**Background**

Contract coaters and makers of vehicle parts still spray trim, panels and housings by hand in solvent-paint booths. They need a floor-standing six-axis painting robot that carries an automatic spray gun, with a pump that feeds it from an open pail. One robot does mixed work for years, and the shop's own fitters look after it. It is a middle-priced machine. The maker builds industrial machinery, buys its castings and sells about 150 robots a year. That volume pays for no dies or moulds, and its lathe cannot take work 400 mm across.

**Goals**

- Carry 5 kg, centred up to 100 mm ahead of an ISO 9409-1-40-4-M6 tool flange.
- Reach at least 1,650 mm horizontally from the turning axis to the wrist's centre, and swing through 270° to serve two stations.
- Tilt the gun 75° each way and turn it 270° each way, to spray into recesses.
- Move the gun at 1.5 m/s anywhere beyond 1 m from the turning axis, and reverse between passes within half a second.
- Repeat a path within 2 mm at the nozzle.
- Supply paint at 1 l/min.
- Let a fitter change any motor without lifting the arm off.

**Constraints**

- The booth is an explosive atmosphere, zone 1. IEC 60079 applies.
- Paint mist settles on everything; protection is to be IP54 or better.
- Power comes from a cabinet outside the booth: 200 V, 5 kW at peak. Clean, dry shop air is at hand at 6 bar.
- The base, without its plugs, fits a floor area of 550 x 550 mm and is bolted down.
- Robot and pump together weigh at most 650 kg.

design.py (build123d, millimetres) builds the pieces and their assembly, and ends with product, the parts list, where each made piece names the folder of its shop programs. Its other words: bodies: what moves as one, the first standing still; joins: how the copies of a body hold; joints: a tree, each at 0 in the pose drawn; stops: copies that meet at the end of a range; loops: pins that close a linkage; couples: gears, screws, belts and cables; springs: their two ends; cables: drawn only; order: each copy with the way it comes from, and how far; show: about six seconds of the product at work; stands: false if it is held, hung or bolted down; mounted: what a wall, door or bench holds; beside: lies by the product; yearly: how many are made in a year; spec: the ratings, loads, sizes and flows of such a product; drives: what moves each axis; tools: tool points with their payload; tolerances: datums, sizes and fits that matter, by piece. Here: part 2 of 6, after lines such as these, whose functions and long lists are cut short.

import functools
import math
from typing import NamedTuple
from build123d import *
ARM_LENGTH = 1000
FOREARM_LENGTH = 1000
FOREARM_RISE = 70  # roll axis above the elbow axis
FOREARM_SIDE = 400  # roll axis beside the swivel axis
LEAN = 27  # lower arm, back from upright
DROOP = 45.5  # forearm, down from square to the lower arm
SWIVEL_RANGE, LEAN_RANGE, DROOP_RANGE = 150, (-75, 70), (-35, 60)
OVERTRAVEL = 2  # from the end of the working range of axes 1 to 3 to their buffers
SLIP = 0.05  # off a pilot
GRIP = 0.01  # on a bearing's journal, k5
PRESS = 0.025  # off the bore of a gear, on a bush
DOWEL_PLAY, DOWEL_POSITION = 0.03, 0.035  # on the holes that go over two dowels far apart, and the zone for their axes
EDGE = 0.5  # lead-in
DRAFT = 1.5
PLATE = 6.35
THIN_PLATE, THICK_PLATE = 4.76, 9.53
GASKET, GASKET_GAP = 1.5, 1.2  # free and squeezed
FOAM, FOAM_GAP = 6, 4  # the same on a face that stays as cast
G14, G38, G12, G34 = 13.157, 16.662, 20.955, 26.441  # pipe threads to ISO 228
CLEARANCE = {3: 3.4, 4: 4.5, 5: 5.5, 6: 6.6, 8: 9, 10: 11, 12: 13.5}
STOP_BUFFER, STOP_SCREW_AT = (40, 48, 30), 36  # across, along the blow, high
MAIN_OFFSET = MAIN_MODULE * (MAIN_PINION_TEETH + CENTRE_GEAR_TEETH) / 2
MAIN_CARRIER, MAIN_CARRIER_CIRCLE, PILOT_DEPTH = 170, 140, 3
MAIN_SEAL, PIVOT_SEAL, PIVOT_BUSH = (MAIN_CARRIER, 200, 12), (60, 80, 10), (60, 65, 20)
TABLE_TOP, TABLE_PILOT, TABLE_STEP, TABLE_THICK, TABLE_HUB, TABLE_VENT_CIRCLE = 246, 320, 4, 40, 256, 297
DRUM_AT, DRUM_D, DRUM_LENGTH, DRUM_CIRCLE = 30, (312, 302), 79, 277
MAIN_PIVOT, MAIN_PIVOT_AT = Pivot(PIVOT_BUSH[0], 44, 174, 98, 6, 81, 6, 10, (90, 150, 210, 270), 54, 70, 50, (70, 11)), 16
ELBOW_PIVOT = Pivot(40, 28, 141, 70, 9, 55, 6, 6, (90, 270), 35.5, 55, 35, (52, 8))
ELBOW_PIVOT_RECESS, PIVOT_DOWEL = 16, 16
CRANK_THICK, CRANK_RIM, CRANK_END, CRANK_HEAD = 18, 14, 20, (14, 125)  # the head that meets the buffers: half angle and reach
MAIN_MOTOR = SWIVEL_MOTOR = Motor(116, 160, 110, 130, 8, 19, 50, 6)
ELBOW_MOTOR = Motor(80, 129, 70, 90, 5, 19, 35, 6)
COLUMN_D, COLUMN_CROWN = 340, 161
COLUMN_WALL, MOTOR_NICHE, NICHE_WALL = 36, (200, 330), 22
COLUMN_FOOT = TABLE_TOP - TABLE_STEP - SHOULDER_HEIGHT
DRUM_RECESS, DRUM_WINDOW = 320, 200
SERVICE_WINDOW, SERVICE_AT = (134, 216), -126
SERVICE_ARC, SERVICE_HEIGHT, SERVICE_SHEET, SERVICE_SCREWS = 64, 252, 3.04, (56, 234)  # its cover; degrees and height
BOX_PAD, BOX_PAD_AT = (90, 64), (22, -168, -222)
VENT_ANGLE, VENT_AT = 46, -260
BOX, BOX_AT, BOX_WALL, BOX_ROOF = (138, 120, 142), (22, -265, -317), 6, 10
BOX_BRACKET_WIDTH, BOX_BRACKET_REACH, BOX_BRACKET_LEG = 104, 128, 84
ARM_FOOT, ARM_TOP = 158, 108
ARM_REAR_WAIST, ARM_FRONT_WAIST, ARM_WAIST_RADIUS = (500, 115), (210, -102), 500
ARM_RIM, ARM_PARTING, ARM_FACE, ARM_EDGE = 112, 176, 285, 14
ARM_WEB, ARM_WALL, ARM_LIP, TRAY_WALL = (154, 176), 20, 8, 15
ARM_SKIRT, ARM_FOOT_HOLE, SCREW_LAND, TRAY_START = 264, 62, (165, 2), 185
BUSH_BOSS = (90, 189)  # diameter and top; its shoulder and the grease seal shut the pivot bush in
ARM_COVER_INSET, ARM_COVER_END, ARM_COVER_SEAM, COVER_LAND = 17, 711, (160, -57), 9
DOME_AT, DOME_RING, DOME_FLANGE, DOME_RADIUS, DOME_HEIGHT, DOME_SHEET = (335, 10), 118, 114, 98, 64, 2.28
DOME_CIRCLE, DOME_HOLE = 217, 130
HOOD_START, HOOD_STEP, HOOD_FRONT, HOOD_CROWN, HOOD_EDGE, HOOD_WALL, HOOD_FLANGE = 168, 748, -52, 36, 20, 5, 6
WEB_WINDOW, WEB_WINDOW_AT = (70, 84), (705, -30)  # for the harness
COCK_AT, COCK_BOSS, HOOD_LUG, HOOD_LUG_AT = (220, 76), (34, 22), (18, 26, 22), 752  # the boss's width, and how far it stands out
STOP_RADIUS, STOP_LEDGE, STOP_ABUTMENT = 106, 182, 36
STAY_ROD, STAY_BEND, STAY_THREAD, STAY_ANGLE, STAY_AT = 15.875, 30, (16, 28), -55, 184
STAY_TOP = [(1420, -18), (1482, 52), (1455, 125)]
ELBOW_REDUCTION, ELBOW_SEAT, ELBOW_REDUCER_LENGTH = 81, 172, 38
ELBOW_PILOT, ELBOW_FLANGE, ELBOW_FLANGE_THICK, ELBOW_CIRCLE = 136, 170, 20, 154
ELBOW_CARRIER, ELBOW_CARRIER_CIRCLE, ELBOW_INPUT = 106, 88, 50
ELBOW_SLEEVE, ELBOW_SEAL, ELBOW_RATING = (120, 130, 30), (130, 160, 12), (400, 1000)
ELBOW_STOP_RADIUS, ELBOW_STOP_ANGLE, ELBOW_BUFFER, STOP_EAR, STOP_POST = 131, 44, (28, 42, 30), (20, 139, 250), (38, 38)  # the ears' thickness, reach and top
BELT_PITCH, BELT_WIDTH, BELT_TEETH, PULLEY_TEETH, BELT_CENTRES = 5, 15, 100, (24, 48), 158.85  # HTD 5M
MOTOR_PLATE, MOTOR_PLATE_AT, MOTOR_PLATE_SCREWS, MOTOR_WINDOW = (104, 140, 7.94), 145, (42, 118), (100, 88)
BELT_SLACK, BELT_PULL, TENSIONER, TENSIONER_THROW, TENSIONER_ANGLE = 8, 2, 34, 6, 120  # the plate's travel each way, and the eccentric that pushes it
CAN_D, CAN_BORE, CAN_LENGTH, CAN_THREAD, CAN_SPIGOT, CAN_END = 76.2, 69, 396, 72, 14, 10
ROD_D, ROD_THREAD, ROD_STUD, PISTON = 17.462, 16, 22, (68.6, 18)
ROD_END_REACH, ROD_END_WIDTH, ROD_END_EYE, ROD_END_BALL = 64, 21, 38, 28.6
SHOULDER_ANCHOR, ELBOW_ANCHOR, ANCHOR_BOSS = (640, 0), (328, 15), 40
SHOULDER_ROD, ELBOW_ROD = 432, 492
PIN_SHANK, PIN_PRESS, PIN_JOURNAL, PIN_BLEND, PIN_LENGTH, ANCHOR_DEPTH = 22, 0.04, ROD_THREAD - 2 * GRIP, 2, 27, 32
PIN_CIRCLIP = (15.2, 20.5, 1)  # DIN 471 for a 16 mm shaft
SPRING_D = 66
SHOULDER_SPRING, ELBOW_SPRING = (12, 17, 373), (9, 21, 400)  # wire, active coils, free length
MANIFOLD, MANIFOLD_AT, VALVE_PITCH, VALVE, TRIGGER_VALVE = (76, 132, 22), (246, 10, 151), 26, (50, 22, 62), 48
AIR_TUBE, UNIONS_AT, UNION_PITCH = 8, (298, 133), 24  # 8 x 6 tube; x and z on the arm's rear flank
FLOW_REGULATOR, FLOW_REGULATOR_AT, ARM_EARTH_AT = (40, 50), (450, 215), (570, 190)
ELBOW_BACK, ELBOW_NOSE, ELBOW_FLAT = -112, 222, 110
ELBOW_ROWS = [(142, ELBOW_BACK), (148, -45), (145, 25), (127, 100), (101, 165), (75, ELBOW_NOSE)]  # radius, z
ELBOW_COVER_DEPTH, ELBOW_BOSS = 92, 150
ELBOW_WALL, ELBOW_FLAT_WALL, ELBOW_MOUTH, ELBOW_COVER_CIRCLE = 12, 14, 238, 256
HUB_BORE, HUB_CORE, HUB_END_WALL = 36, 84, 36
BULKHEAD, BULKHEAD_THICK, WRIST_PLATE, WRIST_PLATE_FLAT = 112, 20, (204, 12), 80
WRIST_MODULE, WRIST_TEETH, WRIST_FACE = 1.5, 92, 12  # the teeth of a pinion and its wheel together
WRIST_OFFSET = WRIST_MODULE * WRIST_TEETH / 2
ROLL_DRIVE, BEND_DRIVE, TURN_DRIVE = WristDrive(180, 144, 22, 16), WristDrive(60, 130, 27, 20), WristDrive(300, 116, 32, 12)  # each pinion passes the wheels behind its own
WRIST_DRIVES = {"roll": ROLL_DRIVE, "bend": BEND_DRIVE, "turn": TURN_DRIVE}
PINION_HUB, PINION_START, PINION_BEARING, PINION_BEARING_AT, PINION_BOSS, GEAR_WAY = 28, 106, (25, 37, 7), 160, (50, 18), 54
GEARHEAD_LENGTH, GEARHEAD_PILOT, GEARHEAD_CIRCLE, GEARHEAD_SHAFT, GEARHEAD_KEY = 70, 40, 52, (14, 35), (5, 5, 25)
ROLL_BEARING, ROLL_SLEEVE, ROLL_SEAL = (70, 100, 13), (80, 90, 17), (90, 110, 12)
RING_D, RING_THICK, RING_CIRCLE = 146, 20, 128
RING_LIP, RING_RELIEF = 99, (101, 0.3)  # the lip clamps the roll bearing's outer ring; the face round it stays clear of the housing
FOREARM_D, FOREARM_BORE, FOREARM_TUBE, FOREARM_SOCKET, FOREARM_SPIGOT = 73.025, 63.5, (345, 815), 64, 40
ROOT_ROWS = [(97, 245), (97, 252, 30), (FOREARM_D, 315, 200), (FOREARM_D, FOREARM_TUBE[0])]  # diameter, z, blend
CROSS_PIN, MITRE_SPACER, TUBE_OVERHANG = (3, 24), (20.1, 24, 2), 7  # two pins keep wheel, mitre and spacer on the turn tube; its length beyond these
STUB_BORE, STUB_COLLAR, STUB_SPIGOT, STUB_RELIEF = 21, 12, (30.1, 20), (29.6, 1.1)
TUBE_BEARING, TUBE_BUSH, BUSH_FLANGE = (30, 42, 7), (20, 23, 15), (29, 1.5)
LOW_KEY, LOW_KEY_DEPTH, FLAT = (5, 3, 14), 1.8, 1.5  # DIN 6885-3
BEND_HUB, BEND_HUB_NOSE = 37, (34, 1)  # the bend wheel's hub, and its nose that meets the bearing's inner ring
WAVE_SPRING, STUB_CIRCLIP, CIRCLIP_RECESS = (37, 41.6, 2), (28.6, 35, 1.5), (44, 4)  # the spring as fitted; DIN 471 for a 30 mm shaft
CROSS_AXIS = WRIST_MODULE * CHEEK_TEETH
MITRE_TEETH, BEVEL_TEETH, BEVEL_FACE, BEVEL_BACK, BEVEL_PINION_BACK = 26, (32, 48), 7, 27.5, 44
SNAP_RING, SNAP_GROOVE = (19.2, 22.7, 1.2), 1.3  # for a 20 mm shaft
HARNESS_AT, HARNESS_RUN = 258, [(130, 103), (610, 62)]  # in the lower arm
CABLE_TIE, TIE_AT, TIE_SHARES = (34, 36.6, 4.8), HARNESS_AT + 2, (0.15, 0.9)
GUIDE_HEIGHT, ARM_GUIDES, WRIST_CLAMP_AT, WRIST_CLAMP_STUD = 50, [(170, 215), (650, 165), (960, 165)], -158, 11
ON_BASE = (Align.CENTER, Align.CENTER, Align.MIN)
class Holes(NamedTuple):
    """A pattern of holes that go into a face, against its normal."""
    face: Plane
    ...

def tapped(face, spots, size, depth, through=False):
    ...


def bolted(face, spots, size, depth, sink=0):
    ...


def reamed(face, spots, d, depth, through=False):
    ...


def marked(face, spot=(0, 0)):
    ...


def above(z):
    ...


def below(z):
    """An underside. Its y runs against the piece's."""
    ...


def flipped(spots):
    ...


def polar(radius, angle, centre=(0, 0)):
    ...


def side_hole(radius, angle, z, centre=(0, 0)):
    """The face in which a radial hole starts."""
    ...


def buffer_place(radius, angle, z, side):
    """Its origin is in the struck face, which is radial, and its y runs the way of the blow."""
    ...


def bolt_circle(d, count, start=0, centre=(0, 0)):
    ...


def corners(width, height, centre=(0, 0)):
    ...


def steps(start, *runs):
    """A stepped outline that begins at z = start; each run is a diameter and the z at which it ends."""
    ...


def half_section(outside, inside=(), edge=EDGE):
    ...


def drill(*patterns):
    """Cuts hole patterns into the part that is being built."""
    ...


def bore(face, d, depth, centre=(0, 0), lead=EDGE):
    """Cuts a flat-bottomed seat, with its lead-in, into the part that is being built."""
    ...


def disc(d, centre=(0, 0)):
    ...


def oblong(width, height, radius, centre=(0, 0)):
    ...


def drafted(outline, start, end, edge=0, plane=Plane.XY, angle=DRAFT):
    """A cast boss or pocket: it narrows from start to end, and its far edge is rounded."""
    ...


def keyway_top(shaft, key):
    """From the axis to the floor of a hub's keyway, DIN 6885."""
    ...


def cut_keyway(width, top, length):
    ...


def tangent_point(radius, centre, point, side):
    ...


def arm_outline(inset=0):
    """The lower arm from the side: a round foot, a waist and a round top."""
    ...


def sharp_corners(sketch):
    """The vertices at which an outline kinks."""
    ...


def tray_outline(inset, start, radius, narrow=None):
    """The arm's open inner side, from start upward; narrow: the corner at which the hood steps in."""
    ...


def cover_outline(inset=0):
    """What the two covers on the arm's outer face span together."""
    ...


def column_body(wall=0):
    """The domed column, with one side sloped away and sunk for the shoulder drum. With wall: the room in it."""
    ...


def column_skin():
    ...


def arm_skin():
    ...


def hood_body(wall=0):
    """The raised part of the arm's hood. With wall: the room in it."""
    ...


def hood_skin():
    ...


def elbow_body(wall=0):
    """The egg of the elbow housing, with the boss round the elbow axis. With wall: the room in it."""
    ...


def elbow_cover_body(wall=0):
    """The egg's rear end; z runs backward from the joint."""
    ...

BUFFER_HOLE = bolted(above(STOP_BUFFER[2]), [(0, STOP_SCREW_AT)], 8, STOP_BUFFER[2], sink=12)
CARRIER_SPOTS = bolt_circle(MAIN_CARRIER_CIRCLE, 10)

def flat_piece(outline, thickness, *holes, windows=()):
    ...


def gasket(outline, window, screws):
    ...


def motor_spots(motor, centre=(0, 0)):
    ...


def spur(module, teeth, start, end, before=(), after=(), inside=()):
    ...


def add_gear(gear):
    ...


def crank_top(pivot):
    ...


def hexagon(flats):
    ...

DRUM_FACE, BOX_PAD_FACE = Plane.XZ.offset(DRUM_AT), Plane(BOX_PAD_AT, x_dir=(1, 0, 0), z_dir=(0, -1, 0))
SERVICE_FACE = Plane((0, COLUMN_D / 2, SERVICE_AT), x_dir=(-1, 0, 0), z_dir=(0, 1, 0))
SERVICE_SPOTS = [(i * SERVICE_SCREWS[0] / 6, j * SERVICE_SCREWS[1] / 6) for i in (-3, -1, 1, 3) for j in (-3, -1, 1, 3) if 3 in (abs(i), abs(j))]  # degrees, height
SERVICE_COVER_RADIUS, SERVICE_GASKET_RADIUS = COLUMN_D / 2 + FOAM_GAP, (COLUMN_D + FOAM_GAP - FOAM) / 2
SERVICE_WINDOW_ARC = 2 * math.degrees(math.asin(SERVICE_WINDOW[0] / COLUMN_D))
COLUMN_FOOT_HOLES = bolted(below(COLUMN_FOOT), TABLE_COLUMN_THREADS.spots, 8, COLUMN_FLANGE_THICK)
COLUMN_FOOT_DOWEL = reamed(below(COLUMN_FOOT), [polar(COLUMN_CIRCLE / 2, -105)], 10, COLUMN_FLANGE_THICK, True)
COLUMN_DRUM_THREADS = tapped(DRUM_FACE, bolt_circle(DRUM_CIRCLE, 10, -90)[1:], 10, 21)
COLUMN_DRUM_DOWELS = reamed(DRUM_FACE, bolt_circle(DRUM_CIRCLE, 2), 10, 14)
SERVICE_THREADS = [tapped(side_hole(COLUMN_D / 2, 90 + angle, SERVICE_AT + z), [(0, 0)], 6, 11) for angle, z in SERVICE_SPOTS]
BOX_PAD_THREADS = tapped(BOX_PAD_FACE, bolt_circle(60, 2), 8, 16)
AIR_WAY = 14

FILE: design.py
BOX_PAD_WAY = Holes(BOX_PAD_FACE, [(0, 0)], AIR_WAY, 84)
VENT_PORT = tapped(side_hole(COLUMN_D / 2, VENT_ANGLE, VENT_AT), [(0, 0)], G34, 19)
VENT_WAY = Holes(VENT_PORT.face, VENT_PORT.spots, 20, COLUMN_WALL + 1)
BOX_LID_THREADS = tapped(below(0), corners(BOX[0] - 20, BOX[1] - 20), 5, 12)
BOX_ROOF_THREADS = tapped(above(BOX[2]), corners(72, 48, (0, 8)), 6, BOX_ROOF, True)
BOX_WAY = Holes(Plane((0, BOX[1] / 2, BOX_PAD_AT[2] - BOX_AT[2]), x_dir=(1, 0, 0), z_dir=(0, 1, 0)), [(0, 0)], AIR_WAY, BOX_WALL + 4)
BOX_LID_HOLES = bolted(above(PLATE), BOX_LID_THREADS.spots, 5, PLATE)
BOX_LID_PORT = tapped(above(PLATE), [(0, 18)], G38, PLATE, True)
BRACKET_RISE = BOX_AT[2] + BOX[2] - BOX_PAD_AT[2]  # from the pad's middle to the box's roof
BRACKET_PAD_HOLES = bolted(above(PLATE), BOX_PAD_THREADS.spots, 8, PLATE)
BRACKET_BOX_HOLES = bolted(Plane((0, BRACKET_RISE + PLATE, BOX_PAD_AT[1] - BOX_AT[1]), x_dir=(1, 0, 0), z_dir=(0, 1, 0)), BOX_ROOF_THREADS.spots, 6, PLATE)
BRACKET_WAY, BRACKET_BEND = Holes(above(PLATE), [(0, 0)], AIR_WAY, PLATE), 8


def drum_window():
    """The opening through which the shoulder motor and the harness reach the drum."""
    with BuildSketch() as window:
        Circle(DRUM_WINDOW / 2)
        add(oblong(MAIN_MOTOR.side + 8, MAIN_MOTOR.side + 8, 20, (0, -MAIN_OFFSET)))
        fillet(sharp_corners(window.sketch_local), 10)
    return window.sketch


def service_window(beyond=1):
    """With the arm resting on a stop, the shoulder motor comes out through it, and after it the swivel motor."""
    return drafted(oblong(*SERVICE_WINDOW, 10), -2 * NICHE_WALL, beyond, plane=SERVICE_FACE)


@functools.cache
def column_room():
    with BuildPart() as room:
        extrude(Plane.XZ.offset(DRUM_AT) * oblong(*MOTOR_NICHE, 20, (0, COLUMN_FOOT + MOTOR_NICHE[1] / 2 - 30)), -COLUMN_D)
        add(column_body(NICHE_WALL), mode=Mode.INTERSECT)
        add(column_body(COLUMN_WALL))
        extrude(DRUM_FACE * drum_window(), -COLUMN_WALL - 1)
        add(service_window())
    return room.part


def make_swivel_housing():
    with BuildPart() as housing:
        add(column_skin())
        add(column_room(), mode=Mode.SUBTRACT)
        bore(below(COLUMN_FOOT), TABLE_PILOT, TABLE_STEP + 1)
        drill(COLUMN_FOOT_HOLES, COLUMN_FOOT_DOWEL, COLUMN_DRUM_THREADS, COLUMN_DRUM_DOWELS, *SERVICE_THREADS, BOX_PAD_THREADS, BOX_PAD_WAY, VENT_PORT, VENT_WAY)
    return housing.part


def service_holes(radius, thickness):
    return [bolted(side_hole(radius + thickness, angle, z), [(0, 0)], 6, thickness + 1) for angle, z in SERVICE_SPOTS]


def add_shell(radius, thickness, arc, height, mode=Mode.ADD):
    """A part of a tube round z, with its middle on +x."""
    section = half_section(steps(-height / 2, (2 * (radius + thickness), height / 2)), steps(-height / 2, (2 * radius, height / 2)), edge=0)
    revolve(section.rotate(Axis.Z, -arc / 2), Axis.Z, arc, mode=mode)


def make_housing_cover():
    with BuildPart() as cover:
        add_shell(SERVICE_COVER_RADIUS, SERVICE_SHEET, SERVICE_ARC, SERVICE_HEIGHT)
        drill(*service_holes(SERVICE_COVER_RADIUS, SERVICE_SHEET))
    return cover.part


def make_housing_gasket():
    with BuildPart() as frame:
        add_shell(SERVICE_GASKET_RADIUS, FOAM, SERVICE_ARC, SERVICE_HEIGHT)
        add_shell(SERVICE_GASKET_RADIUS - 1, FOAM + 2, SERVICE_WINDOW_ARC, SERVICE_WINDOW[1], Mode.SUBTRACT)
        drill(*service_holes(SERVICE_GASKET_RADIUS, FOAM))
    return frame.part


def angle_sheet(width, leg, reach, thickness, radius, rise):
    """A sheet that lies on z = 0, runs along +y, and is bent up so that its inner face stands at y = rise."""
    with BuildPart() as sheet:
        with BuildSketch(Plane.YZ) as section:
            Polygon((rise + thickness - leg, 0), (rise + thickness, 0), (rise + thickness, reach), (rise, reach), (rise, thickness), (rise + thickness - leg, thickness), align=None)
            fillet(section.vertices().sort_by_distance((rise, thickness))[0], radius)
            fillet(section.vertices().sort_by_distance((rise + thickness, 0))[0], radius + thickness)
        extrude(amount=width / 2, both=True)
    return sheet.part


def make_box_bracket():
    with BuildPart() as bracket:
        add(angle_sheet(BOX_BRACKET_WIDTH, BOX_BRACKET_LEG, BOX_BRACKET_REACH, PLATE, BRACKET_BEND, BRACKET_RISE))
        drill(BRACKET_PAD_HOLES, BRACKET_BOX_HOLES, BRACKET_WAY)
    return bracket.part


def box_skin():
    return drafted(oblong(*BOX[:2], 10), 0, BOX[2], 4, angle=1.1)


def box_mouth():
    with BuildSketch() as mouth:
        Rectangle(BOX[0] - 2 * BOX_WALL, BOX[1] - 2 * BOX_WALL)
        chamfer(mouth.vertices(), 17)
        fillet(mouth.vertices(), 10)
    return mouth.sketch


def box_room():
    return drafted(box_mouth(), 0, BOX[2] - BOX_ROOF, 4)


def make_air_box():
    with BuildPart() as box:
        add(box_skin())
        add(box_room(), mode=Mode.SUBTRACT)
        drill(BOX_LID_THREADS, BOX_ROOF_THREADS, BOX_WAY)
    return box.part


def make_box_lid():
    return flat_piece(oblong(*BOX[:2], 10), PLATE, BOX_LID_HOLES, BOX_LID_PORT)


# ======================================================================== Lower arm
def flank(inset, side, *stations):
    """Points on the arm's rear (1) or front (-1) flank, inset from its outline."""
    edges = arm_outline(inset).edges()
    return [(x, round(side * max(side * p.Y for edge in edges for p in edge.find_intersection_points(Edge.make_line((x, -ARM_FOOT), (x, ARM_FOOT)))), 1)) for x in stations]


def rear_face(x, z):
    """The arm's drafted rear flank at this place; the face's x runs up the arm."""
    radius, centre, side = (ARM_FOOT, (0, 0), 1) if x < ARM_REAR_WAIST[0] else (ARM_TOP, ELBOW_CENTRE, -1)
    start = Vector(tangent_point(radius, centre, ARM_REAR_WAIST, side))
    out, slope = (start - Vector(centre)) / radius, math.copysign(math.tan(math.radians(DRAFT)), z - ARM_PARTING)
    along = Vector(out.Y, -out.X)
    return Plane(start + along * (x - start.X) / along.X - out * slope * (z - ARM_PARTING) + Vector(0, 0, z), x_dir=along, z_dir=out + Vector(0, 0, slope))


ELBOW_CENTRE, ELBOW_MOTOR_CENTRE = (ARM_LENGTH, 0), (ARM_LENGTH - BELT_CENTRES, 0)
COVER_LINE, HOOD_LINE = ARM_COVER_INSET + COVER_LAND, 8.5  # screw lines, in from the outline
ARM_COVER_SPOTS = [*(polar(ARM_FOOT - COVER_LINE, a) for a in (195, 160, 125, 90)), *flank(COVER_LINE, 1, 110, 220, 460, 575, 690), (ARM_COVER_END - COVER_LAND, 0), *flank(COVER_LINE, -1, 690, 575, 460, 220)]
FOOT_COVER_SPOTS = [*flank(COVER_LINE, -1, 140), *(polar(ARM_FOOT - COVER_LINE, a) for a in (282, 250, 218))]
ARM_COVER_THREADS = tapped(above(ARM_FACE), ARM_COVER_SPOTS + FOOT_COVER_SPOTS, 5, ARM_LIP + 2)
HOOD_STATIONS = range(190, 950, 145)
HOOD_SPOTS = flipped([*flank(HOOD_LINE, 1, *HOOD_STATIONS), *(polar(ARM_TOP - HOOD_LINE, a, ELBOW_CENTRE) for a in (65, 0, -65)), *flank(HOOD_LINE, -1, *HOOD_STATIONS[::-1]), (HOOD_START + 8, -35), (HOOD_START + 8, 60)])
HOOD_THREADS = tapped(below(ARM_RIM), HOOD_SPOTS, 5, 14)
HOOD_SEAT = ARM_RIM - GASKET_GAP
HOOD_HOLES = bolted(above(HOOD_SEAT), flipped(HOOD_SPOTS), 5, HOOD_FLANGE)
ARM_CARRIER_HOLES = bolted(above(ARM_WEB[1] - SCREW_LAND[1]), CARRIER_SPOTS, 12, ARM_WEB[1] - SCREW_LAND[1] - ARM_WEB[0])
SHOULDER_CRANK_TOP = DRUM_AT + MAIN_PIVOT_AT + crank_top(MAIN_PIVOT)
ELBOW_OUTPUT = ELBOW_SEAT + ELBOW_REDUCER_LENGTH
ELBOW_CRANK_TOP = ELBOW_OUTPUT + ELBOW_PIVOT_RECESS - crank_top(ELBOW_PIVOT)
SHOULDER_ANCHOR_HOLE = reamed(above(SHOULDER_CRANK_TOP), [SHOULDER_ANCHOR], PIN_SHANK, SHOULDER_CRANK_TOP - ARM_WEB[0], True)  # through, so that the pin can be driven out
ELBOW_ANCHOR_HOLE = reamed(below(ELBOW_CRANK_TOP), flipped([ELBOW_ANCHOR]), PIN_SHANK, ARM_WEB[1] - ELBOW_CRANK_TOP, True)
ARM_SEAL_AT = ARM_WEB[0] + PILOT_DEPTH
ARM_BUSH_AT = ARM_SEAL_AT + PIVOT_SEAL[2]
LEAN_ENDS, DROOP_ENDS = ((low - OVERTRAVEL, high + OVERTRAVEL) for low, high in (LEAN_RANGE, DROOP_RANGE))
ARM_STOPS = [buffer_place(STOP_RADIUS, side * CRANK_HEAD[0] - end, STOP_LEDGE, side) for end, side in zip(LEAN_ENDS, (1, -1))]
ARM_STOP_THREADS = [tapped(stop, BUFFER_HOLE.spots, 8, 14) for stop in ARM_STOPS]
EAR_DRAFT = (FOREARM_SIDE - ELBOW_FLAT - STOP_POST[1] - ELBOW_BUFFER[2] - ARM_PARTING) * math.tan(math.radians(DRAFT))  # what an ear has lost where the buffer begins
ELBOW_REDUCER_THREADS = tapped(below(ELBOW_SEAT), bolt_circle(ELBOW_CIRCLE, 8, 22.5, ELBOW_CENTRE), 8, 17)
TENSIONER_AT = (ELBOW_MOTOR_CENTRE[0] + (MOTOR_PLATE[0] + TENSIONER) / 2 - polar(TENSIONER_THROW, TENSIONER_ANGLE)[0], -MOTOR_PLATE_SCREWS[1] / 2)
MOTOR_PLATE_THREADS = tapped(below(MOTOR_PLATE_AT), [*corners(*MOTOR_PLATE_SCREWS, ELBOW_MOTOR_CENTRE), TENSIONER_AT], 8, 19)
MANIFOLD_SPOTS = corners(MANIFOLD[0] - 20, MANIFOLD[1] - 15)[::2]
MANIFOLD_THREADS = tapped(below(MANIFOLD_AT[2]), [(MANIFOLD_AT[0] + x, y - MANIFOLD_AT[1]) for x, y in MANIFOLD_SPOTS], 6, 12)
AIR_PORTS = tapped(rear_face(*UNIONS_AT), [(k * UNION_PITCH, 0) for k in range(4)], G14, TRAY_WALL + 1, True)
FLOW_REGULATOR_THREAD = tapped(rear_face(*FLOW_REGULATOR_AT), [(0, 0)], 8, 10)  # blind, as are all the threads on the flank but the air ports
GUIDE_THREADS = [tapped(rear_face(*spot), [(0, 0)], 8, 10) for spot in ARM_GUIDES]
ARM_EARTH_THREAD = tapped(rear_face(*ARM_EARTH_AT), [(0, 0)], 5, 10)
ARM_MARKS = [marked(side_hole(ARM_FOOT - 1.4, 90, ARM_RIM + 5)), marked(above(ARM_FACE), (ARM_LENGTH - ELBOW_SEAL[1] / 2 - 5, 0))]
HARNESS_WAY = Vector(HARNESS_RUN[1]) - Vector(HARNESS_RUN[0])
TIE_POST_THREADS = tapped(above(ARM_WEB[1]), [(round(spot.X), round(spot.Y)) for spot in (Vector(HARNESS_RUN[0]) + HARNESS_WAY * share for share in TIE_SHARES)], 8, 13)
STAY_PORT = tapped(side_hole(ARM_TOP, STAY_ANGLE, STAY_AT, ELBOW_CENTRE), [(0, 0)], STAY_THREAD[0], 21)
ELBOW_WEB, SEAL_WEB = ELBOW_SEAT + 26, ARM_FACE - 18  # where the thicker metal round the elbow ends
PURGE_HOLES = Holes(above(ARM_WEB[1]), [(TRAY_START + 11, 10), *corners(200, 90, (ARM_LENGTH / 2, 0))], 8, ARM_WEB[1] - ARM_WEB[0])  # all open under the hood
ARM_WINDOWS = [oblong(*WEB_WINDOW, 20, WEB_WINDOW_AT), oblong(*MOTOR_WINDOW, 10, ELBOW_MOTOR_CENTRE)]


def arm_tray(stock=0):
    """The open side toward the swivel housing, less its bosses."""
    with BuildPart() as tray:
        add(drafted(tray_outline(TRAY_WALL, TRAY_START, 25), ARM_RIM - stock, ARM_WEB[0], 3))
        add(drafted(disc(ARM_SKIRT), ARM_RIM - stock, ARM_WEB[0], 6))
        for spot in flipped(MOTOR_PLATE_THREADS.spots):
            add(drafted(disc(24, spot), ARM_WEB[0], MOTOR_PLATE_AT - stock), mode=Mode.SUBTRACT)
        add(drafted(oblong(*MANIFOLD[:2], 6, MANIFOLD_AT[:2]), ARM_WEB[0], MANIFOLD_AT[2] - stock), mode=Mode.SUBTRACT)
    return tray.part


def arm_room(stock=0):
    """The closed side, with its window and the openings in the web, less its bosses."""
    with BuildPart() as room:
        extrude(above(ARM_WEB[1]) * arm_outline(ARM_WALL), ARM_FACE - ARM_LIP - ARM_WEB[1], dir=(0, 0, 1))
        fillet(room.edges().filter_by(Plane.XY), 3)
        extrude(above(ARM_FACE + stock) * cover_outline(2 * COVER_LAND), ARM_LIP + stock + 1, dir=(0, 0, -1))
        for window in ARM_WINDOWS:
            extrude(above(ARM_WEB[0]) * window, ARM_WEB[1] - ARM_WEB[0] + 1)
        add(drafted(disc(ELBOW_FLANGE + 20, ELBOW_CENTRE), ARM_WEB[1], ELBOW_WEB), mode=Mode.SUBTRACT)
        add(drafted(disc(ELBOW_FLANGE + 20, ELBOW_CENTRE), ARM_FACE, SEAL_WEB), mode=Mode.SUBTRACT)
        add(drafted(disc(ANCHOR_BOSS + 4, SHOULDER_ANCHOR), ARM_WEB[1], SHOULDER_CRANK_TOP + stock, angle=3), mode=Mode.SUBTRACT)
        add(drafted(disc(BUSH_BOSS[0] - 4), ARM_WEB[1], BUSH_BOSS[1]), mode=Mode.SUBTRACT)
        extrude(above(ARM_WEB[0]) * disc(ARM_FOOT_HOLE - 2 * stock), BUSH_BOSS[1] - ARM_WEB[0] + 1)
        across, along, high = STOP_BUFFER
        for stop, side in zip(ARM_STOPS, (1, -1)):  # each buffer lies on a ledge, before an abutment; both run out into the wall
            with Locations(stop.offset(ARM_WEB[1] - STOP_LEDGE)), Locations((side * ARM_WALL / 2, along + STOP_ABUTMENT)):
                for length, top in ((along + STOP_ABUTMENT, STOP_LEDGE), (STOP_ABUTMENT, STOP_LEDGE + high)):
                    Box(across + ARM_WALL, length, top - ARM_WEB[1], align=(Align.CENTER, Align.MAX, Align.MIN), mode=Mode.SUBTRACT)
    return room.part


def elbow_anchor_boss(stock=0):
    return drafted(disc(ANCHOR_BOSS + 5, ELBOW_ANCHOR), ARM_WEB[0], ELBOW_CRANK_TOP - stock, angle=3)


def stop_ears():
    """The two ribs on the arm's top that the elbow's buffer meets."""
    (thick, reach, top), lead = STOP_EAR, math.degrees(math.asin((ELBOW_BUFFER[1] / 2 - EAR_DRAFT) / ELBOW_STOP_RADIUS))
    root = ARM_TOP - ARM_EDGE
    return [drafted(Pos(ELBOW_CENTRE) * Rot(0, 0, ELBOW_STOP_ANGLE - end + side * lead) * oblong(reach - root, thick, 5, ((reach + root) / 2, side * thick / 2)), ARM_PARTING, top)
            for end, side in zip(DROOP_ENDS, (1, -1))]


def make_lower_arm():
    with BuildPart() as arm:
        add([arm_skin(), *stop_ears()])
        add(arm_tray(), mode=Mode.SUBTRACT)
        add(arm_room(), mode=Mode.SUBTRACT)
        add(elbow_anchor_boss())
        bore(below(ARM_WEB[0]), MAIN_CARRIER, PILOT_DEPTH)
        bore(below(ARM_SEAL_AT), *PIVOT_SEAL[1:])
        bore(below(ARM_BUSH_AT), *PIVOT_BUSH[1:])
        add(ARM_CARRIER_HOLES.face * sleeve(BUSH_BOSS[0], *SCREW_LAND), mode=Mode.SUBTRACT)
        bore(below(ARM_WEB[0]), ELBOW_FLANGE + 4, ELBOW_SEAT - ARM_WEB[0], ELBOW_CENTRE, lead=0)
        bore(below(ELBOW_SEAT), ELBOW_PILOT, ARM_FACE - ELBOW_SEAT, ELBOW_CENTRE)
        bore(above(ARM_FACE), *ELBOW_SEAL[1:], ELBOW_CENTRE)
        drill(ARM_COVER_THREADS, HOOD_THREADS, ARM_CARRIER_HOLES, SHOULDER_ANCHOR_HOLE, ELBOW_ANCHOR_HOLE, *ARM_STOP_THREADS, ELBOW_REDUCER_THREADS, MOTOR_PLATE_THREADS)
        drill(MANIFOLD_THREADS, TIE_POST_THREADS, PURGE_HOLES, STAY_PORT, AIR_PORTS, FLOW_REGULATOR_THREAD, *GUIDE_THREADS, ARM_EARTH_THREAD, *ARM_MARKS)
    return arm.part


def foot_crescent(grow=0):
    x, y = ARM_COVER_SEAM[0] + grow, ARM_COVER_SEAM[1] + grow
    with BuildSketch() as crescent:
        Polygon((-ARM_FOOT, y), (-ARM_FOOT, y - ARM_FOOT), (x + ARM_FOOT, y - ARM_FOOT), (x, y), align=None)
    return crescent.sketch


def seam_band():
    """The strip under the two covers' seam."""
    with BuildSketch() as band:
        add(foot_crescent(2 * COVER_LAND))
        add(foot_crescent(-2 * COVER_LAND), mode=Mode.SUBTRACT)
    return band.sketch


STRAP_ROWS = [[(x, ARM_COVER_SEAM[1] + side * COVER_LAND) for x in (-80, 35, 150)] for side in (1, -1)]
STRAP_THREADS = tapped(above(THICK_PLATE), STRAP_ROWS[0] + STRAP_ROWS[1], 5, THICK_PLATE, True)
ARM_COVER_HOLES = bolted(above(PLATE), ARM_COVER_SPOTS + STRAP_ROWS[0], 5, PLATE)
FOOT_COVER_HOLES = bolted(above(PLATE), FOOT_COVER_SPOTS + STRAP_ROWS[1], 5, PLATE)
DOME_HOLES = bolted(above(DOME_SHEET), [polar(DOME_CIRCLE / 2, a + b) for a in (0, 180) for b in (-38, 0, 38)], 4, DOME_SHEET)
DOME_THREADS = tapped(above(PLATE), [(DOME_AT[0] + x, DOME_AT[1] + y) for x, y in DOME_HOLES.spots], 4, PLATE, True)


def make_arm_cover():
    with BuildSketch() as outline:
        add(cover_outline())
        add(foot_crescent(1), mode=Mode.SUBTRACT)
        add(disc(2 * DOME_RING, DOME_AT))
        fillet(sharp_corners(outline.sketch_local), 4)
    return flat_piece(outline.sketch, PLATE, ARM_COVER_HOLES, DOME_THREADS, windows=[disc(DOME_HOLE, DOME_AT)])


def make_foot_cover():
    with BuildSketch() as outline:
        add(cover_outline())
        add(foot_crescent(), mode=Mode.INTERSECT)
        fillet(sharp_corners(outline.sketch_local), 4)
    return flat_piece(outline.sketch, PLATE, FOOT_COVER_HOLES)


def make_arm_gasket():
    with BuildSketch() as windows:
        add(cover_outline(2 * COVER_LAND))
        add(seam_band(), mode=Mode.SUBTRACT)
    return gasket(cover_outline(1), windows.sketch, bolted(above(0), ARM_COVER_THREADS.spots + STRAP_THREADS.spots, 5, GASKET))


def make_seam_strap():
    with BuildSketch() as outline:
        add(cover_outline(2 * COVER_LAND + 1.5))
        add(seam_band(), mode=Mode.INTERSECT)
        fillet(sharp_corners(outline.sketch_local), 2)
    return flat_piece(outline.sketch, THICK_PLATE, STRAP_THREADS)


def dome_line(thickness=0):
    """The dome's inside from its crown to its rim; with thickness, its outside."""
    root = 3
    with BuildLine() as line:
        EllipticalCenterArc((0, root + DOME_SHEET), DOME_RADIUS + thickness, DOME_HEIGHT - root - DOME_SHEET + thickness, start_angle=0, arc_size=90)
        CenterArc((DOME_RADIUS + DOME_SHEET + root, root + DOME_SHEET), root + DOME_SHEET - thickness, 180, 90)
        Line((DOME_RADIUS + DOME_SHEET + root, thickness), (DOME_FLANGE, thickness))
    return line.line


def make_dome():
    with BuildPart() as dome:
        with BuildSketch(Plane.XZ):
            with BuildLine():
                add([*dome_line().edges(), *dome_line(DOME_SHEET).edges()])
                Line((0, DOME_HEIGHT), (0, DOME_HEIGHT + DOME_SHEET))
                Line((DOME_FLANGE, 0), (DOME_FLANGE, DOME_SHEET))
            make_face()
        revolve(axis=Axis.Z)
        drill(DOME_HOLES)
    return dome.part


def make_dome_gasket():
    return gasket(disc(2 * DOME_FLANGE + 2), disc(2 * DOME_RADIUS), DOME_HOLES)


def make_hood():
    with BuildPart() as hood:
        add(hood_skin())
        add(hood_body(HOOD_WALL), mode=Mode.SUBTRACT)
        drill(HOOD_HOLES, COCK_PORT)
    return hood.part


def make_hood_gasket():
    return gasket(tray_outline(2.5, HOOD_START, 20), tray_outline(TRAY_WALL, TRAY_START, 25), HOOD_HOLES)


COCK_PORT = Holes(Plane((*flank(TRAY_WALL, -1, COCK_AT[0])[0], COCK_AT[1]), x_dir=(1, 0, 0), z_dir=(0, -1, 0)).offset(COCK_BOSS[1]), [(0, 0)], G38, COCK_BOSS[1] + HOOD_WALL + 4, "tap", sink=(26, 3))
MOTOR_PLATE_MOTOR_THREADS = tapped(above(MOTOR_PLATE[2]), motor_spots(ELBOW_MOTOR), ELBOW_MOTOR.screw, MOTOR_PLATE[2], True)


def make_motor_plate():
    with BuildSketch() as slots, Locations(*corners(*MOTOR_PLATE_SCREWS, ((BELT_SLACK - BELT_PULL) / 2, 0))):
        SlotCenterToCenter(BELT_SLACK + BELT_PULL, CLEARANCE[8])  # slid toward the elbow, it lets the belt over the pulleys' flanges
    return flat_piece(oblong(*MOTOR_PLATE[:2], 8), MOTOR_PLATE[2], MOTOR_PLATE_MOTOR_THREADS, windows=[disc(ELBOW_MOTOR.pilot + 0.4), slots.sketch])


def make_belt_tensioner():
    """An eccentric that a hexagon key turns against the motor plate, and its screw clamps."""
    return flat_piece(disc(TENSIONER, (TENSIONER_THROW, 0)), MOTOR_PLATE[2], windows=[disc(CLEARANCE[8]), Pos(TENSIONER_THROW + 8, 0) * hexagon(8.2)])


VALVE_SPOTS = [(0, (k - 1.5) * VALVE_PITCH) for k in range(4)]
VALVE_FEET = bolt_circle(VALVE[0] + 12, 2)
MANIFOLD_HOLES = bolted(above(MANIFOLD[2]), MANIFOLD_SPOTS, 6, MANIFOLD[2], sink=7)
VALVE_THREADS = tapped(above(MANIFOLD[2]), [(x, y) for _, y in VALVE_SPOTS for x, _ in VALVE_FEET], 4, 10)
VALVE_FEEDS = Holes(above(MANIFOLD[2]), VALVE_SPOTS, 6, MANIFOLD[2] / 2, through=False)
GALLERY_FACE = side_hole(MANIFOLD[1] / 2, 90, MANIFOLD[2] / 2)
GALLERY, GALLERY_PORT = Holes(GALLERY_FACE, [(0, 0)], 11, 108, through=False), tapped(GALLERY_FACE, [(0, 0)], G14, 12)


def make_manifold():
    with BuildPart() as manifold:
        extrude(oblong(*MANIFOLD[:2], 3), MANIFOLD[2])
        drill(MANIFOLD_HOLES, VALVE_THREADS, GALLERY_PORT, GALLERY, VALVE_FEEDS)
    return manifold.part


def bent(points, radius, d, wall=0):
    with BuildPart() as rod:
        with BuildLine() as path:
            FilletPolyline(*points, radius=radius)
        with BuildSketch(Plane(points[0], z_dir=Vector(points[1]) - Vector(points[0]))):
            Circle(d / 2)
            if wall:
                Circle(d / 2 - wall, mode=Mode.SUBTRACT)
        sweep(path=path.wire())
    return rod.part


STAY_PATH = [(x, y, STAY_AT) for x, y in [polar(ARM_TOP + out, STAY_ANGLE, ELBOW_CENTRE) for out in (-17, 44)] + STAY_TOP]


def make_hose_stay():
    with BuildPart() as stay:
        add(bent(STAY_PATH, STAY_BEND, STAY_ROD))
        extrude(Plane(STAY_PATH[0], z_dir=polar(1, STAY_ANGLE)) * disc(STAY_THREAD[0]), STAY_THREAD[1])
    return stay.part

# ======================================================================== Balancers
CAN_RELIEF, STUD_RELIEF = (CAN_THREAD - 2.4, 3), (ROD_THREAD - 3, 4)  # thread reliefs: diameter, width
CAN_CORE, CAN_RECESS = CAN_THREAD - 1.6, CAN_SPIGOT + 7
CAN_SECTION = half_section(steps(0, (CAN_D, CAN_LENGTH)), steps(0, (CAN_THREAD, CAN_SPIGOT + 2), (CAN_CORE, CAN_RECESS), (CAN_BORE, CAN_LENGTH - CAN_RECESS), (CAN_CORE, CAN_LENGTH - CAN_SPIGOT - 2), (CAN_THREAD, CAN_LENGTH)), edge=0)
CAN_FOOT_SECTION = half_section(steps(-ROD_STUD, (ROD_THREAD, 0), (CAN_D, CAN_END), (CAN_THREAD, CAN_END + CAN_SPIGOT)))
CAN_CAP_SECTION = half_section(steps(0, (CAN_D, CAN_END), (CAN_THREAD, CAN_END + CAN_SPIGOT)), steps(0, (ROD_D + 0.2, CAN_END + CAN_SPIGOT)))
PISTON_SECTION = half_section(steps(0, PISTON))
PISTON_THREAD = tapped(above(PISTON[1]), [(0, 0)], ROD_THREAD, PISTON[1], True)
SPANNER_HOLES = Holes(below(0), bolt_circle(34, 2), 5, CAN_END + CAN_SPIGOT)  # for a pin spanner; they also vent the can
JACK_THREADS = tapped(below(0), bolt_circle(54, 2), 8, SPANNER_HOLES.depth, True)  # two jacking studs pass the eye, and hold the piston while the eyes go on or off their pins


def cut_relief(relief, z):
    revolve(half_section(steps(z, (CAN_THREAD + 1, z + relief[1])), steps(z, (relief[0], z + relief[1])), edge=0), Axis.Z, mode=Mode.SUBTRACT)


def make_balancer_can():
    with BuildPart() as can:
        revolve(CAN_SECTION, Axis.Z)
    return can.part


def make_balancer_foot():
    with BuildPart() as foot:
        revolve(CAN_FOOT_SECTION, Axis.Z)
        cut_relief(STUD_RELIEF, -STUD_RELIEF[1])
        cut_relief(CAN_RELIEF, CAN_END)
        drill(JACK_THREADS)
    return foot.part


def make_balancer_cap():
    with BuildPart() as cap:
        revolve(CAN_CAP_SECTION, Axis.Z)
        cut_relief(CAN_RELIEF, CAN_END)
        drill(SPANNER_HOLES)
    return cap.part


def make_balancer_piston():
    with BuildPart() as piston:
        revolve(PISTON_SECTION, Axis.Z)
        drill(PISTON_THREAD)
    return piston.part


def rod_section(length):
    return half_section(steps(0, (ROD_THREAD, ROD_STUD), (ROD_D, length - ROD_STUD), (ROD_THREAD, length)), edge=0.3)


def balancer_rod(length):
    with BuildPart() as rod:
        revolve(rod_section(length), Axis.Z)
        cut_relief(STUD_RELIEF, ROD_STUD - STUD_RELIEF[1])
        cut_relief(STUD_RELIEF, length - ROD_STUD)
    return rod.part


def make_shoulder_rod():
    return balancer_rod(SHOULDER_ROD)


def make_elbow_rod():
    return balancer_rod(ELBOW_ROD)


def pin_section(shank, stock=0):
    """A balancer's pin: z = 0 lies in the face that it is pressed into."""
    journal = PIN_JOURNAL + stock
    return half_section([*steps(-shank, (PIN_SHANK + PIN_PRESS + stock, 0)), (journal, 0, PIN_BLEND), (journal, PIN_LENGTH)], edge=EDGE + stock / 2)


def circlip_groove(ring):
    return ring[0], round(ring[2] + 0.1, 1)


def balancer_pin(shank):
    with BuildPart() as pin:
        revolve(pin_section(shank), Axis.Z)
        cut_relief(circlip_groove(PIN_CIRCLIP), PIN_BLEND + ROD_END_WIDTH)
    return pin.part


def make_anchor_pin():
    return balancer_pin(ANCHOR_DEPTH)


def make_crank_pin():
    return balancer_pin(CRANK_THICK)


ELBOW_CRANK_ANGLE = 108  # from the forearm's upward; the crank points to the rear near the middle of the range
SHOULDER_PIN = polar(MAIN_PIVOT.throw, -LEAN)
ELBOW_PIN = polar(ELBOW_PIVOT.throw, ELBOW_CRANK_ANGLE - DROOP, ELBOW_CENTRE)
SPRING_SEAT = ROD_END_REACH + CAN_END + CAN_LENGTH - CAN_SPIGOT  # from the anchor


def piston_face(anchor, pin, rod):
    return math.dist(anchor, pin) - ROD_END_REACH - rod + 2 * ROD_STUD


SHOULDER_PISTON, ELBOW_PISTON = piston_face(SHOULDER_ANCHOR, SHOULDER_PIN, SHOULDER_ROD), piston_face(ELBOW_ANCHOR, ELBOW_PIN, ELBOW_ROD)


def sleeve(bore_d, d, length):
    with BuildPart() as tube:
        with BuildSketch():
            Circle(d / 2)
            Circle(bore_d / 2, mode=Mode.SUBTRACT)
        extrude(amount=length)
    return tube.part


def make_shoulder_spring():
    return sleeve(SPRING_D - 2 * SHOULDER_SPRING[0], SPRING_D, SPRING_SEAT - SHOULDER_PISTON)


def make_elbow_spring():
    return sleeve(SPRING_D - 2 * ELBOW_SPRING[0], SPRING_D, SPRING_SEAT - ELBOW_PISTON)


# ======================================================================== Elbow housing and wrist drives
HUB_END = FOREARM_SIDE - ELBOW_OUTPUT + PILOT_DEPTH
HUB_FACE = Plane((HUB_END, -FOREARM_RISE, 0), x_dir=(0, 1, 0), z_dir=(1, 0, 0))
HUB_THREADS = tapped(HUB_FACE.offset(-PILOT_DEPTH), bolt_circle(ELBOW_CARRIER_CIRCLE, 8), 8, 19)
HUB_PIVOT_THREADS = tapped(HUB_FACE.offset(-PILOT_DEPTH - ELBOW_PIVOT_RECESS), bolt_circle(ELBOW_PIVOT.circle, 6, -ELBOW_CRANK_ANGLE), ELBOW_PIVOT.screw, HUB_END_WALL - PILOT_DEPTH - ELBOW_PIVOT_RECESS, True)
HUB_PIVOT_DOWELS = reamed(HUB_PIVOT_THREADS.face, [polar(ELBOW_PIVOT.circle / 2, angle - ELBOW_CRANK_ANGLE) for angle in ELBOW_PIVOT.dowel_angles], ELBOW_PIVOT.dowel, 9)
ELBOW_COVER_SPOTS = [*(polar(ELBOW_COVER_CIRCLE / 2, a) for a in (52, 103, 154, 206, 257, 308)), (ELBOW_FLAT - 12, 0)]
ELBOW_COVER_THREADS = tapped(below(ELBOW_BACK), ELBOW_COVER_SPOTS, 6, 13)
ELBOW_COVER_GRIP = 34
ELBOW_COVER_HOLES = bolted(above(ELBOW_COVER_DEPTH - 20), ELBOW_COVER_SPOTS, 6, ELBOW_COVER_DEPTH - 20, sink=ELBOW_COVER_DEPTH - 20 - ELBOW_COVER_GRIP)
DRIVE_SPOTS = [polar(WRIST_OFFSET, drive.angle) for drive in WRIST_DRIVES.values()]
WRIST_PLATE_THREADS = tapped(below(BULKHEAD), [polar(WRIST_OFFSET, a + b) for a in (0, 120, 240) for b in (-13, 13)], 6, 12)
BULKHEAD_DOWELS = reamed(below(BULKHEAD), [polar(WRIST_OFFSET, a) for a in (120, 240)], 6, 8)
RING_THREADS = tapped(above(ELBOW_NOSE), bolt_circle(RING_CIRCLE, 6, 30), 6, 13)
NOSE_WALL, NOSE_MOUTH = 23, ROLL_BEARING[1] - 8
HUB_LEAD = (ELBOW_SLEEVE[0] - 1, HUB_END - ELBOW_FLAT - ELBOW_SLEEVE[2])  # the part of the hub that the seal sleeve slips over
STOP_POST_FACE = Plane((ELBOW_FLAT, *polar(ELBOW_STOP_RADIUS, -ELBOW_STOP_ANGLE, (-FOREARM_RISE, 0))), x_dir=(0, 1, 0), z_dir=(1, 0, 0))
PINION_SEATS = below(PINION_BEARING_AT)
ELBOW_GREASE = tapped(Plane((ELBOW_ROWS[-2][0], 0, ELBOW_ROWS[-2][1]), x_dir=(0, 1, 0), z_dir=(7, 0, 3)), [(0, 0)], G14, ELBOW_WALL + 2, True)
ELBOW_MARK = marked(Plane((ELBOW_FLAT - 10, 2.5 - FOREARM_RISE - ELBOW_BOSS / 2, 0), z_dir=(0, -1, 0)))


def stop_post():
    """It carries the elbow's buffer round the arm's top."""
    with BuildPart() as post:
        add(drafted(disc(STOP_POST[0]), 0, STOP_POST[1], plane=STOP_POST_FACE))
        add(drafted(disc(ELBOW_BUFFER[0] + 1.5), STOP_POST[1], STOP_POST[1] + ELBOW_BUFFER[2], 2, STOP_POST_FACE, angle=1.1))
    return post.part


@functools.cache
def elbow_skin():
    with BuildPart() as skin:
        add([elbow_body(), stop_post()])
        extrude(HUB_FACE * disc(HUB_LEAD[0]), -HUB_LEAD[1])
        extrude(HUB_FACE.offset(-HUB_LEAD[1]) * disc(ELBOW_SLEEVE[0] + 2 * PRESS), -ELBOW_SLEEVE[2])
    return skin.part


@functools.cache
def elbow_mouth():
    with BuildSketch() as mouth:
        Circle(ELBOW_MOUTH / 2)
        split(bisect_by=Plane.YZ.offset(ELBOW_FLAT - 22), keep=Keep.BOTTOM)
    return mouth.sketch


def elbow_room(stock=0):
    """The motor room behind the bulkhead, and the gear room before it."""
    with BuildSketch() as gear_way:
        Circle(WRIST_OFFSET - 11)
        with Locations(*DRIVE_SPOTS):
            Circle(GEAR_WAY / 2)
    with BuildPart() as room:
        add(elbow_body(ELBOW_WALL))
        for start, end in ((ELBOW_BACK, ELBOW_BACK + 20), (BULKHEAD + 3, BULKHEAD + BULKHEAD_THICK), (ELBOW_NOSE - NOSE_WALL, ELBOW_NOSE)):
            extrude(above(start) * disc(2 * ELBOW_MOUTH), end - start, mode=Mode.SUBTRACT)
        extrude(above(BULKHEAD - stock) * wrist_plate_outline(1), 3 + stock, dir=(0, 0, 1), mode=Mode.SUBTRACT)
        extrude(above(ELBOW_BACK) * elbow_mouth(), 21, dir=(0, 0, 1))
        extrude(above(BULKHEAD - stock - 1) * gear_way.sketch, BULKHEAD_THICK + stock + 2)
        for drive in WRIST_DRIVES.values():  # a lug from the wall for each pinion's bearing
            with BuildSketch(above(PINION_BEARING_AT)) as lug, Locations(polar(WRIST_OFFSET + 20, drive.angle)):
                SlotCenterToCenter(40, PINION_BOSS[0], rotation=drive.angle)
            extrude(lug.sketch, PINION_BOSS[1], mode=Mode.SUBTRACT)
        add(drafted(disc(HUB_CORE), 60 - HUB_END, -HUB_END_WALL, 8, HUB_FACE))
    return room.part


def make_elbow_housing():
    with BuildPart() as housing:
        add(elbow_skin())
        chamfer(housing.edges().sort_by(Axis.X)[-1], 2 * EDGE)
        add(elbow_room(), mode=Mode.SUBTRACT)
        bore(above(ELBOW_NOSE), *ROLL_BEARING[1:])
        bore(above(ELBOW_NOSE), NOSE_MOUTH, NOSE_WALL, lead=0)
        bore(HUB_FACE, ELBOW_CARRIER, PILOT_DEPTH)
        bore(HUB_THREADS.face, ELBOW_PIVOT.flange, ELBOW_PIVOT_RECESS)
        bore(HUB_FACE, HUB_BORE, HUB_END_WALL, lead=0)
        for spot in flipped(DRIVE_SPOTS):
            bore(PINION_SEATS, *PINION_BEARING[1:], spot)
            bore(PINION_SEATS, PINION_BEARING[1] - 3, PINION_BEARING[2] + 1, spot, lead=0)
        drill(HUB_THREADS, HUB_PIVOT_THREADS, HUB_PIVOT_DOWELS, ELBOW_COVER_THREADS, WRIST_PLATE_THREADS, BULKHEAD_DOWELS, RING_THREADS, ELBOW_GREASE, ELBOW_MARK)
    return housing.part


def elbow_cover_room():
    with BuildPart() as room:
        add(elbow_cover_body(ELBOW_WALL))
        with Locations(*ELBOW_COVER_SPOTS):
            Cone(10, 13, ELBOW_COVER_DEPTH, align=ON_BASE, mode=Mode.SUBTRACT)
    return room.part


def make_elbow_cover():
    with BuildPart() as cover:
        add(elbow_cover_body())
        add(elbow_cover_room(), mode=Mode.SUBTRACT)
        drill(ELBOW_COVER_HOLES)
    return cover.part


def make_elbow_gasket():
    with BuildSketch() as outline:
        Circle(ELBOW_ROWS[0][0] - EDGE)
        split(bisect_by=Plane.YZ.offset(ELBOW_FLAT - EDGE), keep=Keep.BOTTOM)
    return gasket(outline.sketch, elbow_mouth(), ELBOW_COVER_HOLES)


WRIST_PLATE_HOLES = bolted(below(0), WRIST_PLATE_THREADS.spots, 6, WRIST_PLATE[1])
WRIST_PLATE_DOWELS = reamed(above(WRIST_PLATE[1]), BULKHEAD_DOWELS.spots, 6 + DOWEL_PLAY, WRIST_PLATE[1], True)
GEARHEAD_HOLES = bolted(above(WRIST_PLATE[1]), [p for spot in DRIVE_SPOTS for p in bolt_circle(GEARHEAD_CIRCLE, 4, 45, spot)], 5, WRIST_PLATE[1], sink=5.5)
WRIST_BLEED = Holes(above(WRIST_PLATE[1]), [(0, 0)], 3, WRIST_PLATE[1], sink=(24, 5))  # purge air for the wrist, and room for the turn tube's end


def wrist_plate_outline(grow=0):
    with BuildSketch() as outline:
        Circle(WRIST_PLATE[0] / 2 + grow)
        split(bisect_by=Plane.YZ.offset(WRIST_PLATE_FLAT + grow), keep=Keep.BOTTOM)
        fillet(sharp_corners(outline.sketch_local), 30 + grow)
    return outline.sketch


def make_wrist_motor_plate():
    with BuildPart() as plate:
        extrude(wrist_plate_outline(), WRIST_PLATE[1])
        for spot in DRIVE_SPOTS:
            bore(below(0), GEARHEAD_PILOT, WRIST_PLATE[1], spot)
        drill(WRIST_PLATE_HOLES, WRIST_PLATE_DOWELS, GEARHEAD_HOLES, WRIST_BLEED)
    return plate.part


ROLL_PLANE, BEND_PLANE, TURN_PLANE = (drive.plane for drive in WRIST_DRIVES.values())
ROLL_BEARING_AT, REAR_BEARING_AT = ELBOW_NOSE - ROLL_BEARING[2], ROLL_PLANE + WRIST_FACE + 1  # the rear bearing floats
WRIST_PINION_LENGTH = PINION_BEARING_AT + PINION_BEARING[2] - PINION_START
ROLL_WHEEL = spur(WRIST_MODULE, WRIST_TEETH - ROLL_DRIVE.teeth, 0, WRIST_FACE, after=[(ROLL_BEARING[0] + 9, ROLL_BEARING_AT - ROLL_PLANE)],
                  inside=steps(0, (TUBE_BEARING[1] - 3, WRIST_FACE), (ROLL_BEARING[0] + SLIP, ROLL_BEARING_AT - ROLL_PLANE)))
ROLL_WHEEL_HOLES = bolted(below(0), bolt_circle(56, 6), 5, WRIST_FACE, sink=6)
BEND_WHEEL_LENGTH = REAR_BEARING_AT - BEND_PLANE
BEND_WHEEL = spur(WRIST_MODULE, WRIST_TEETH - BEND_DRIVE.teeth, 0, WRIST_FACE, after=[(BEND_HUB, BEND_WHEEL_LENGTH - BEND_HUB_NOSE[1]), (BEND_HUB_NOSE[0], BEND_WHEEL_LENGTH)],
                  inside=steps(0, CIRCLIP_RECESS, (TUBE_BEARING[0], BEND_WHEEL_LENGTH)))
TURN_WHEEL = spur(WRIST_MODULE, WRIST_TEETH - TURN_DRIVE.teeth, 0, WRIST_FACE, inside=steps(0, (TUBE_BUSH[0], WRIST_FACE)))
PULLER_THREADS = tapped(below(0), bolt_circle(60, 2, 90), 6, WRIST_FACE, True)
LOW_KEY_RISE = LOW_KEY[1] - LOW_KEY_DEPTH + 0.1


def wrist_pinion_gear(drive):
    """A hollow shaft: one end sits on the gearhead's, and the other runs in a bearing in the elbow housing."""
    start, shoulder = drive.plane - PINION_START, PINION_BEARING_AT - PINION_START
    return spur(WRIST_MODULE, drive.teeth, start, start + WRIST_FACE, steps(0, (PINION_HUB, start)), [(PINION_HUB, shoulder), (PINION_BEARING[0] + GRIP, WRIST_PINION_LENGTH)],
                steps(0, (GEARHEAD_SHAFT[0] - GRIP, WRIST_PINION_LENGTH)))


def wrist_pinion(drive):
    with BuildPart() as pinion:
        add_gear(wrist_pinion_gear(drive))
        cut_keyway(GEARHEAD_KEY[0], keyway_top(GEARHEAD_SHAFT[0], GEARHEAD_KEY[0]), WRIST_PINION_LENGTH)
    return pinion.part


def make_roll_pinion():
    return wrist_pinion(ROLL_DRIVE)


def make_bend_pinion():
    return wrist_pinion(BEND_DRIVE)


def make_turn_pinion():
    return wrist_pinion(TURN_DRIVE)


def make_roll_wheel():
    with BuildPart() as wheel:
        add_gear(ROLL_WHEEL)
        drill(ROLL_WHEEL_HOLES)
    return wheel.part


def make_bend_wheel():
    with BuildPart() as wheel:
        add_gear(BEND_WHEEL)
        cut_keyway(LOW_KEY[0], TUBE_BEARING[0] / 2 + LOW_KEY_RISE, BEND_WHEEL_LENGTH)
        drill(PULLER_THREADS)
    return wheel.part


def make_turn_wheel():
    with BuildPart() as wheel:
        add_gear(TURN_WHEEL)
        cut_keyway(LOW_KEY[0], TUBE_BUSH[0] / 2 + LOW_KEY_RISE, WRIST_FACE)
        drill(PULLER_THREADS)
    return wheel.part


# ======================================================================== Forearm
RING_SECTION = half_section([(RING_LIP, 0), RING_RELIEF, *steps(RING_RELIEF[1], (RING_D, RING_THICK))], steps(0, (NOSE_MOUTH, RING_THICK - ROLL_SEAL[2]), (ROLL_SEAL[1], RING_THICK)), edge=1)
RING_HOLES = bolted(above(RING_THICK), RING_THREADS.spots, 6, RING_THICK, sink=11)
RING_MARK, ROOT_MARK = marked(above(RING_THICK), (ROLL_SEAL[1] / 2 + 5, 0)), marked(side_hole(ROOT_ROWS[0][0] / 2, 0, ROOT_ROWS[0][1] + 4))
ROOT_START, ROOT_END, SPIGOT_D, TUBE_WAY = ROLL_PLANE + WRIST_FACE + 0.1, FOREARM_TUBE[0] + FOREARM_SPIGOT, FOREARM_SOCKET - SLIP, 38.1
ROOT_SEAT_END = REAR_BEARING_AT + TUBE_BEARING[2] + WAVE_SPRING[2]
ROOT_SECTION = half_section([*steps(ROOT_START, (ROLL_BEARING[0] + GRIP, ELBOW_NOSE), (ROLL_SLEEVE[0] + 2 * PRESS, ROOT_ROWS[0][1])), *ROOT_ROWS, *steps(FOREARM_TUBE[0], (SPIGOT_D, ROOT_END))],
                            steps(ROOT_START, (TUBE_BEARING[1] + 4 * GRIP, ROOT_SEAT_END), (TUBE_WAY, ROOT_END)))
ROOT_THREADS = tapped(below(ROOT_START), ROLL_WHEEL_HOLES.spots, 5, 12)
ROLL_SLEEVE_SECTION = half_section(steps(0, ROLL_SLEEVE[1:]), steps(0, ROLL_SLEEVE[::2]))
FOREARM_TUBE_LENGTH = FOREARM_TUBE[1] - FOREARM_TUBE[0]
FOREARM_MOUTH = [(FOREARM_SOCKET, 0), (FOREARM_SOCKET, FOREARM_SPIGOT + 1), (FOREARM_BORE, FOREARM_SPIGOT + 3)]
FOREARM_TUBE_SECTION = half_section(steps(0, (FOREARM_D, FOREARM_TUBE_LENGTH)), FOREARM_MOUTH + [(d, FOREARM_TUBE_LENGTH - z) for d, z in FOREARM_MOUTH[::-1]], edge=0)
CROSS_AT = FOREARM_LENGTH - CROSS_AXIS
BEVEL_NOSE = 15.5  # from a bevel pair's apex to its gears' hubs
SHAFT_NOSE = BEVEL_NOSE - SNAP_GROOVE - 1.5  # and to the end of a shaft with a snap ring
FRONT_BEARING_AT = CROSS_AT - BEVEL_PINION_BACK - TUBE_BEARING[2]
BEND_SHAFT_END = CROSS_AT - BEVEL_BACK - BUSH_FLANGE[1] - 0.1
WHEEL_JOURNAL, PINION_JOURNAL = REAR_BEARING_AT + TUBE_BEARING[2] - BEND_PLANE, BEND_SHAFT_END - FRONT_BEARING_AT  # lengths
BEND_TUBE_AT = BEND_PLANE + WHEEL_JOURNAL + STUB_COLLAR
BEND_TUBE_LENGTH = FRONT_BEARING_AT - STUB_COLLAR - BEND_TUBE_AT
TURN_TUBE_AT = TURN_PLANE - TUBE_OVERHANG
TURN_TUBE_NOSE = BEVEL_NOSE - MITRE_SPACER[2] - TUBE_OVERHANG
TURN_TUBE_LENGTH = CROSS_AT - TURN_TUBE_NOSE - TURN_TUBE_AT
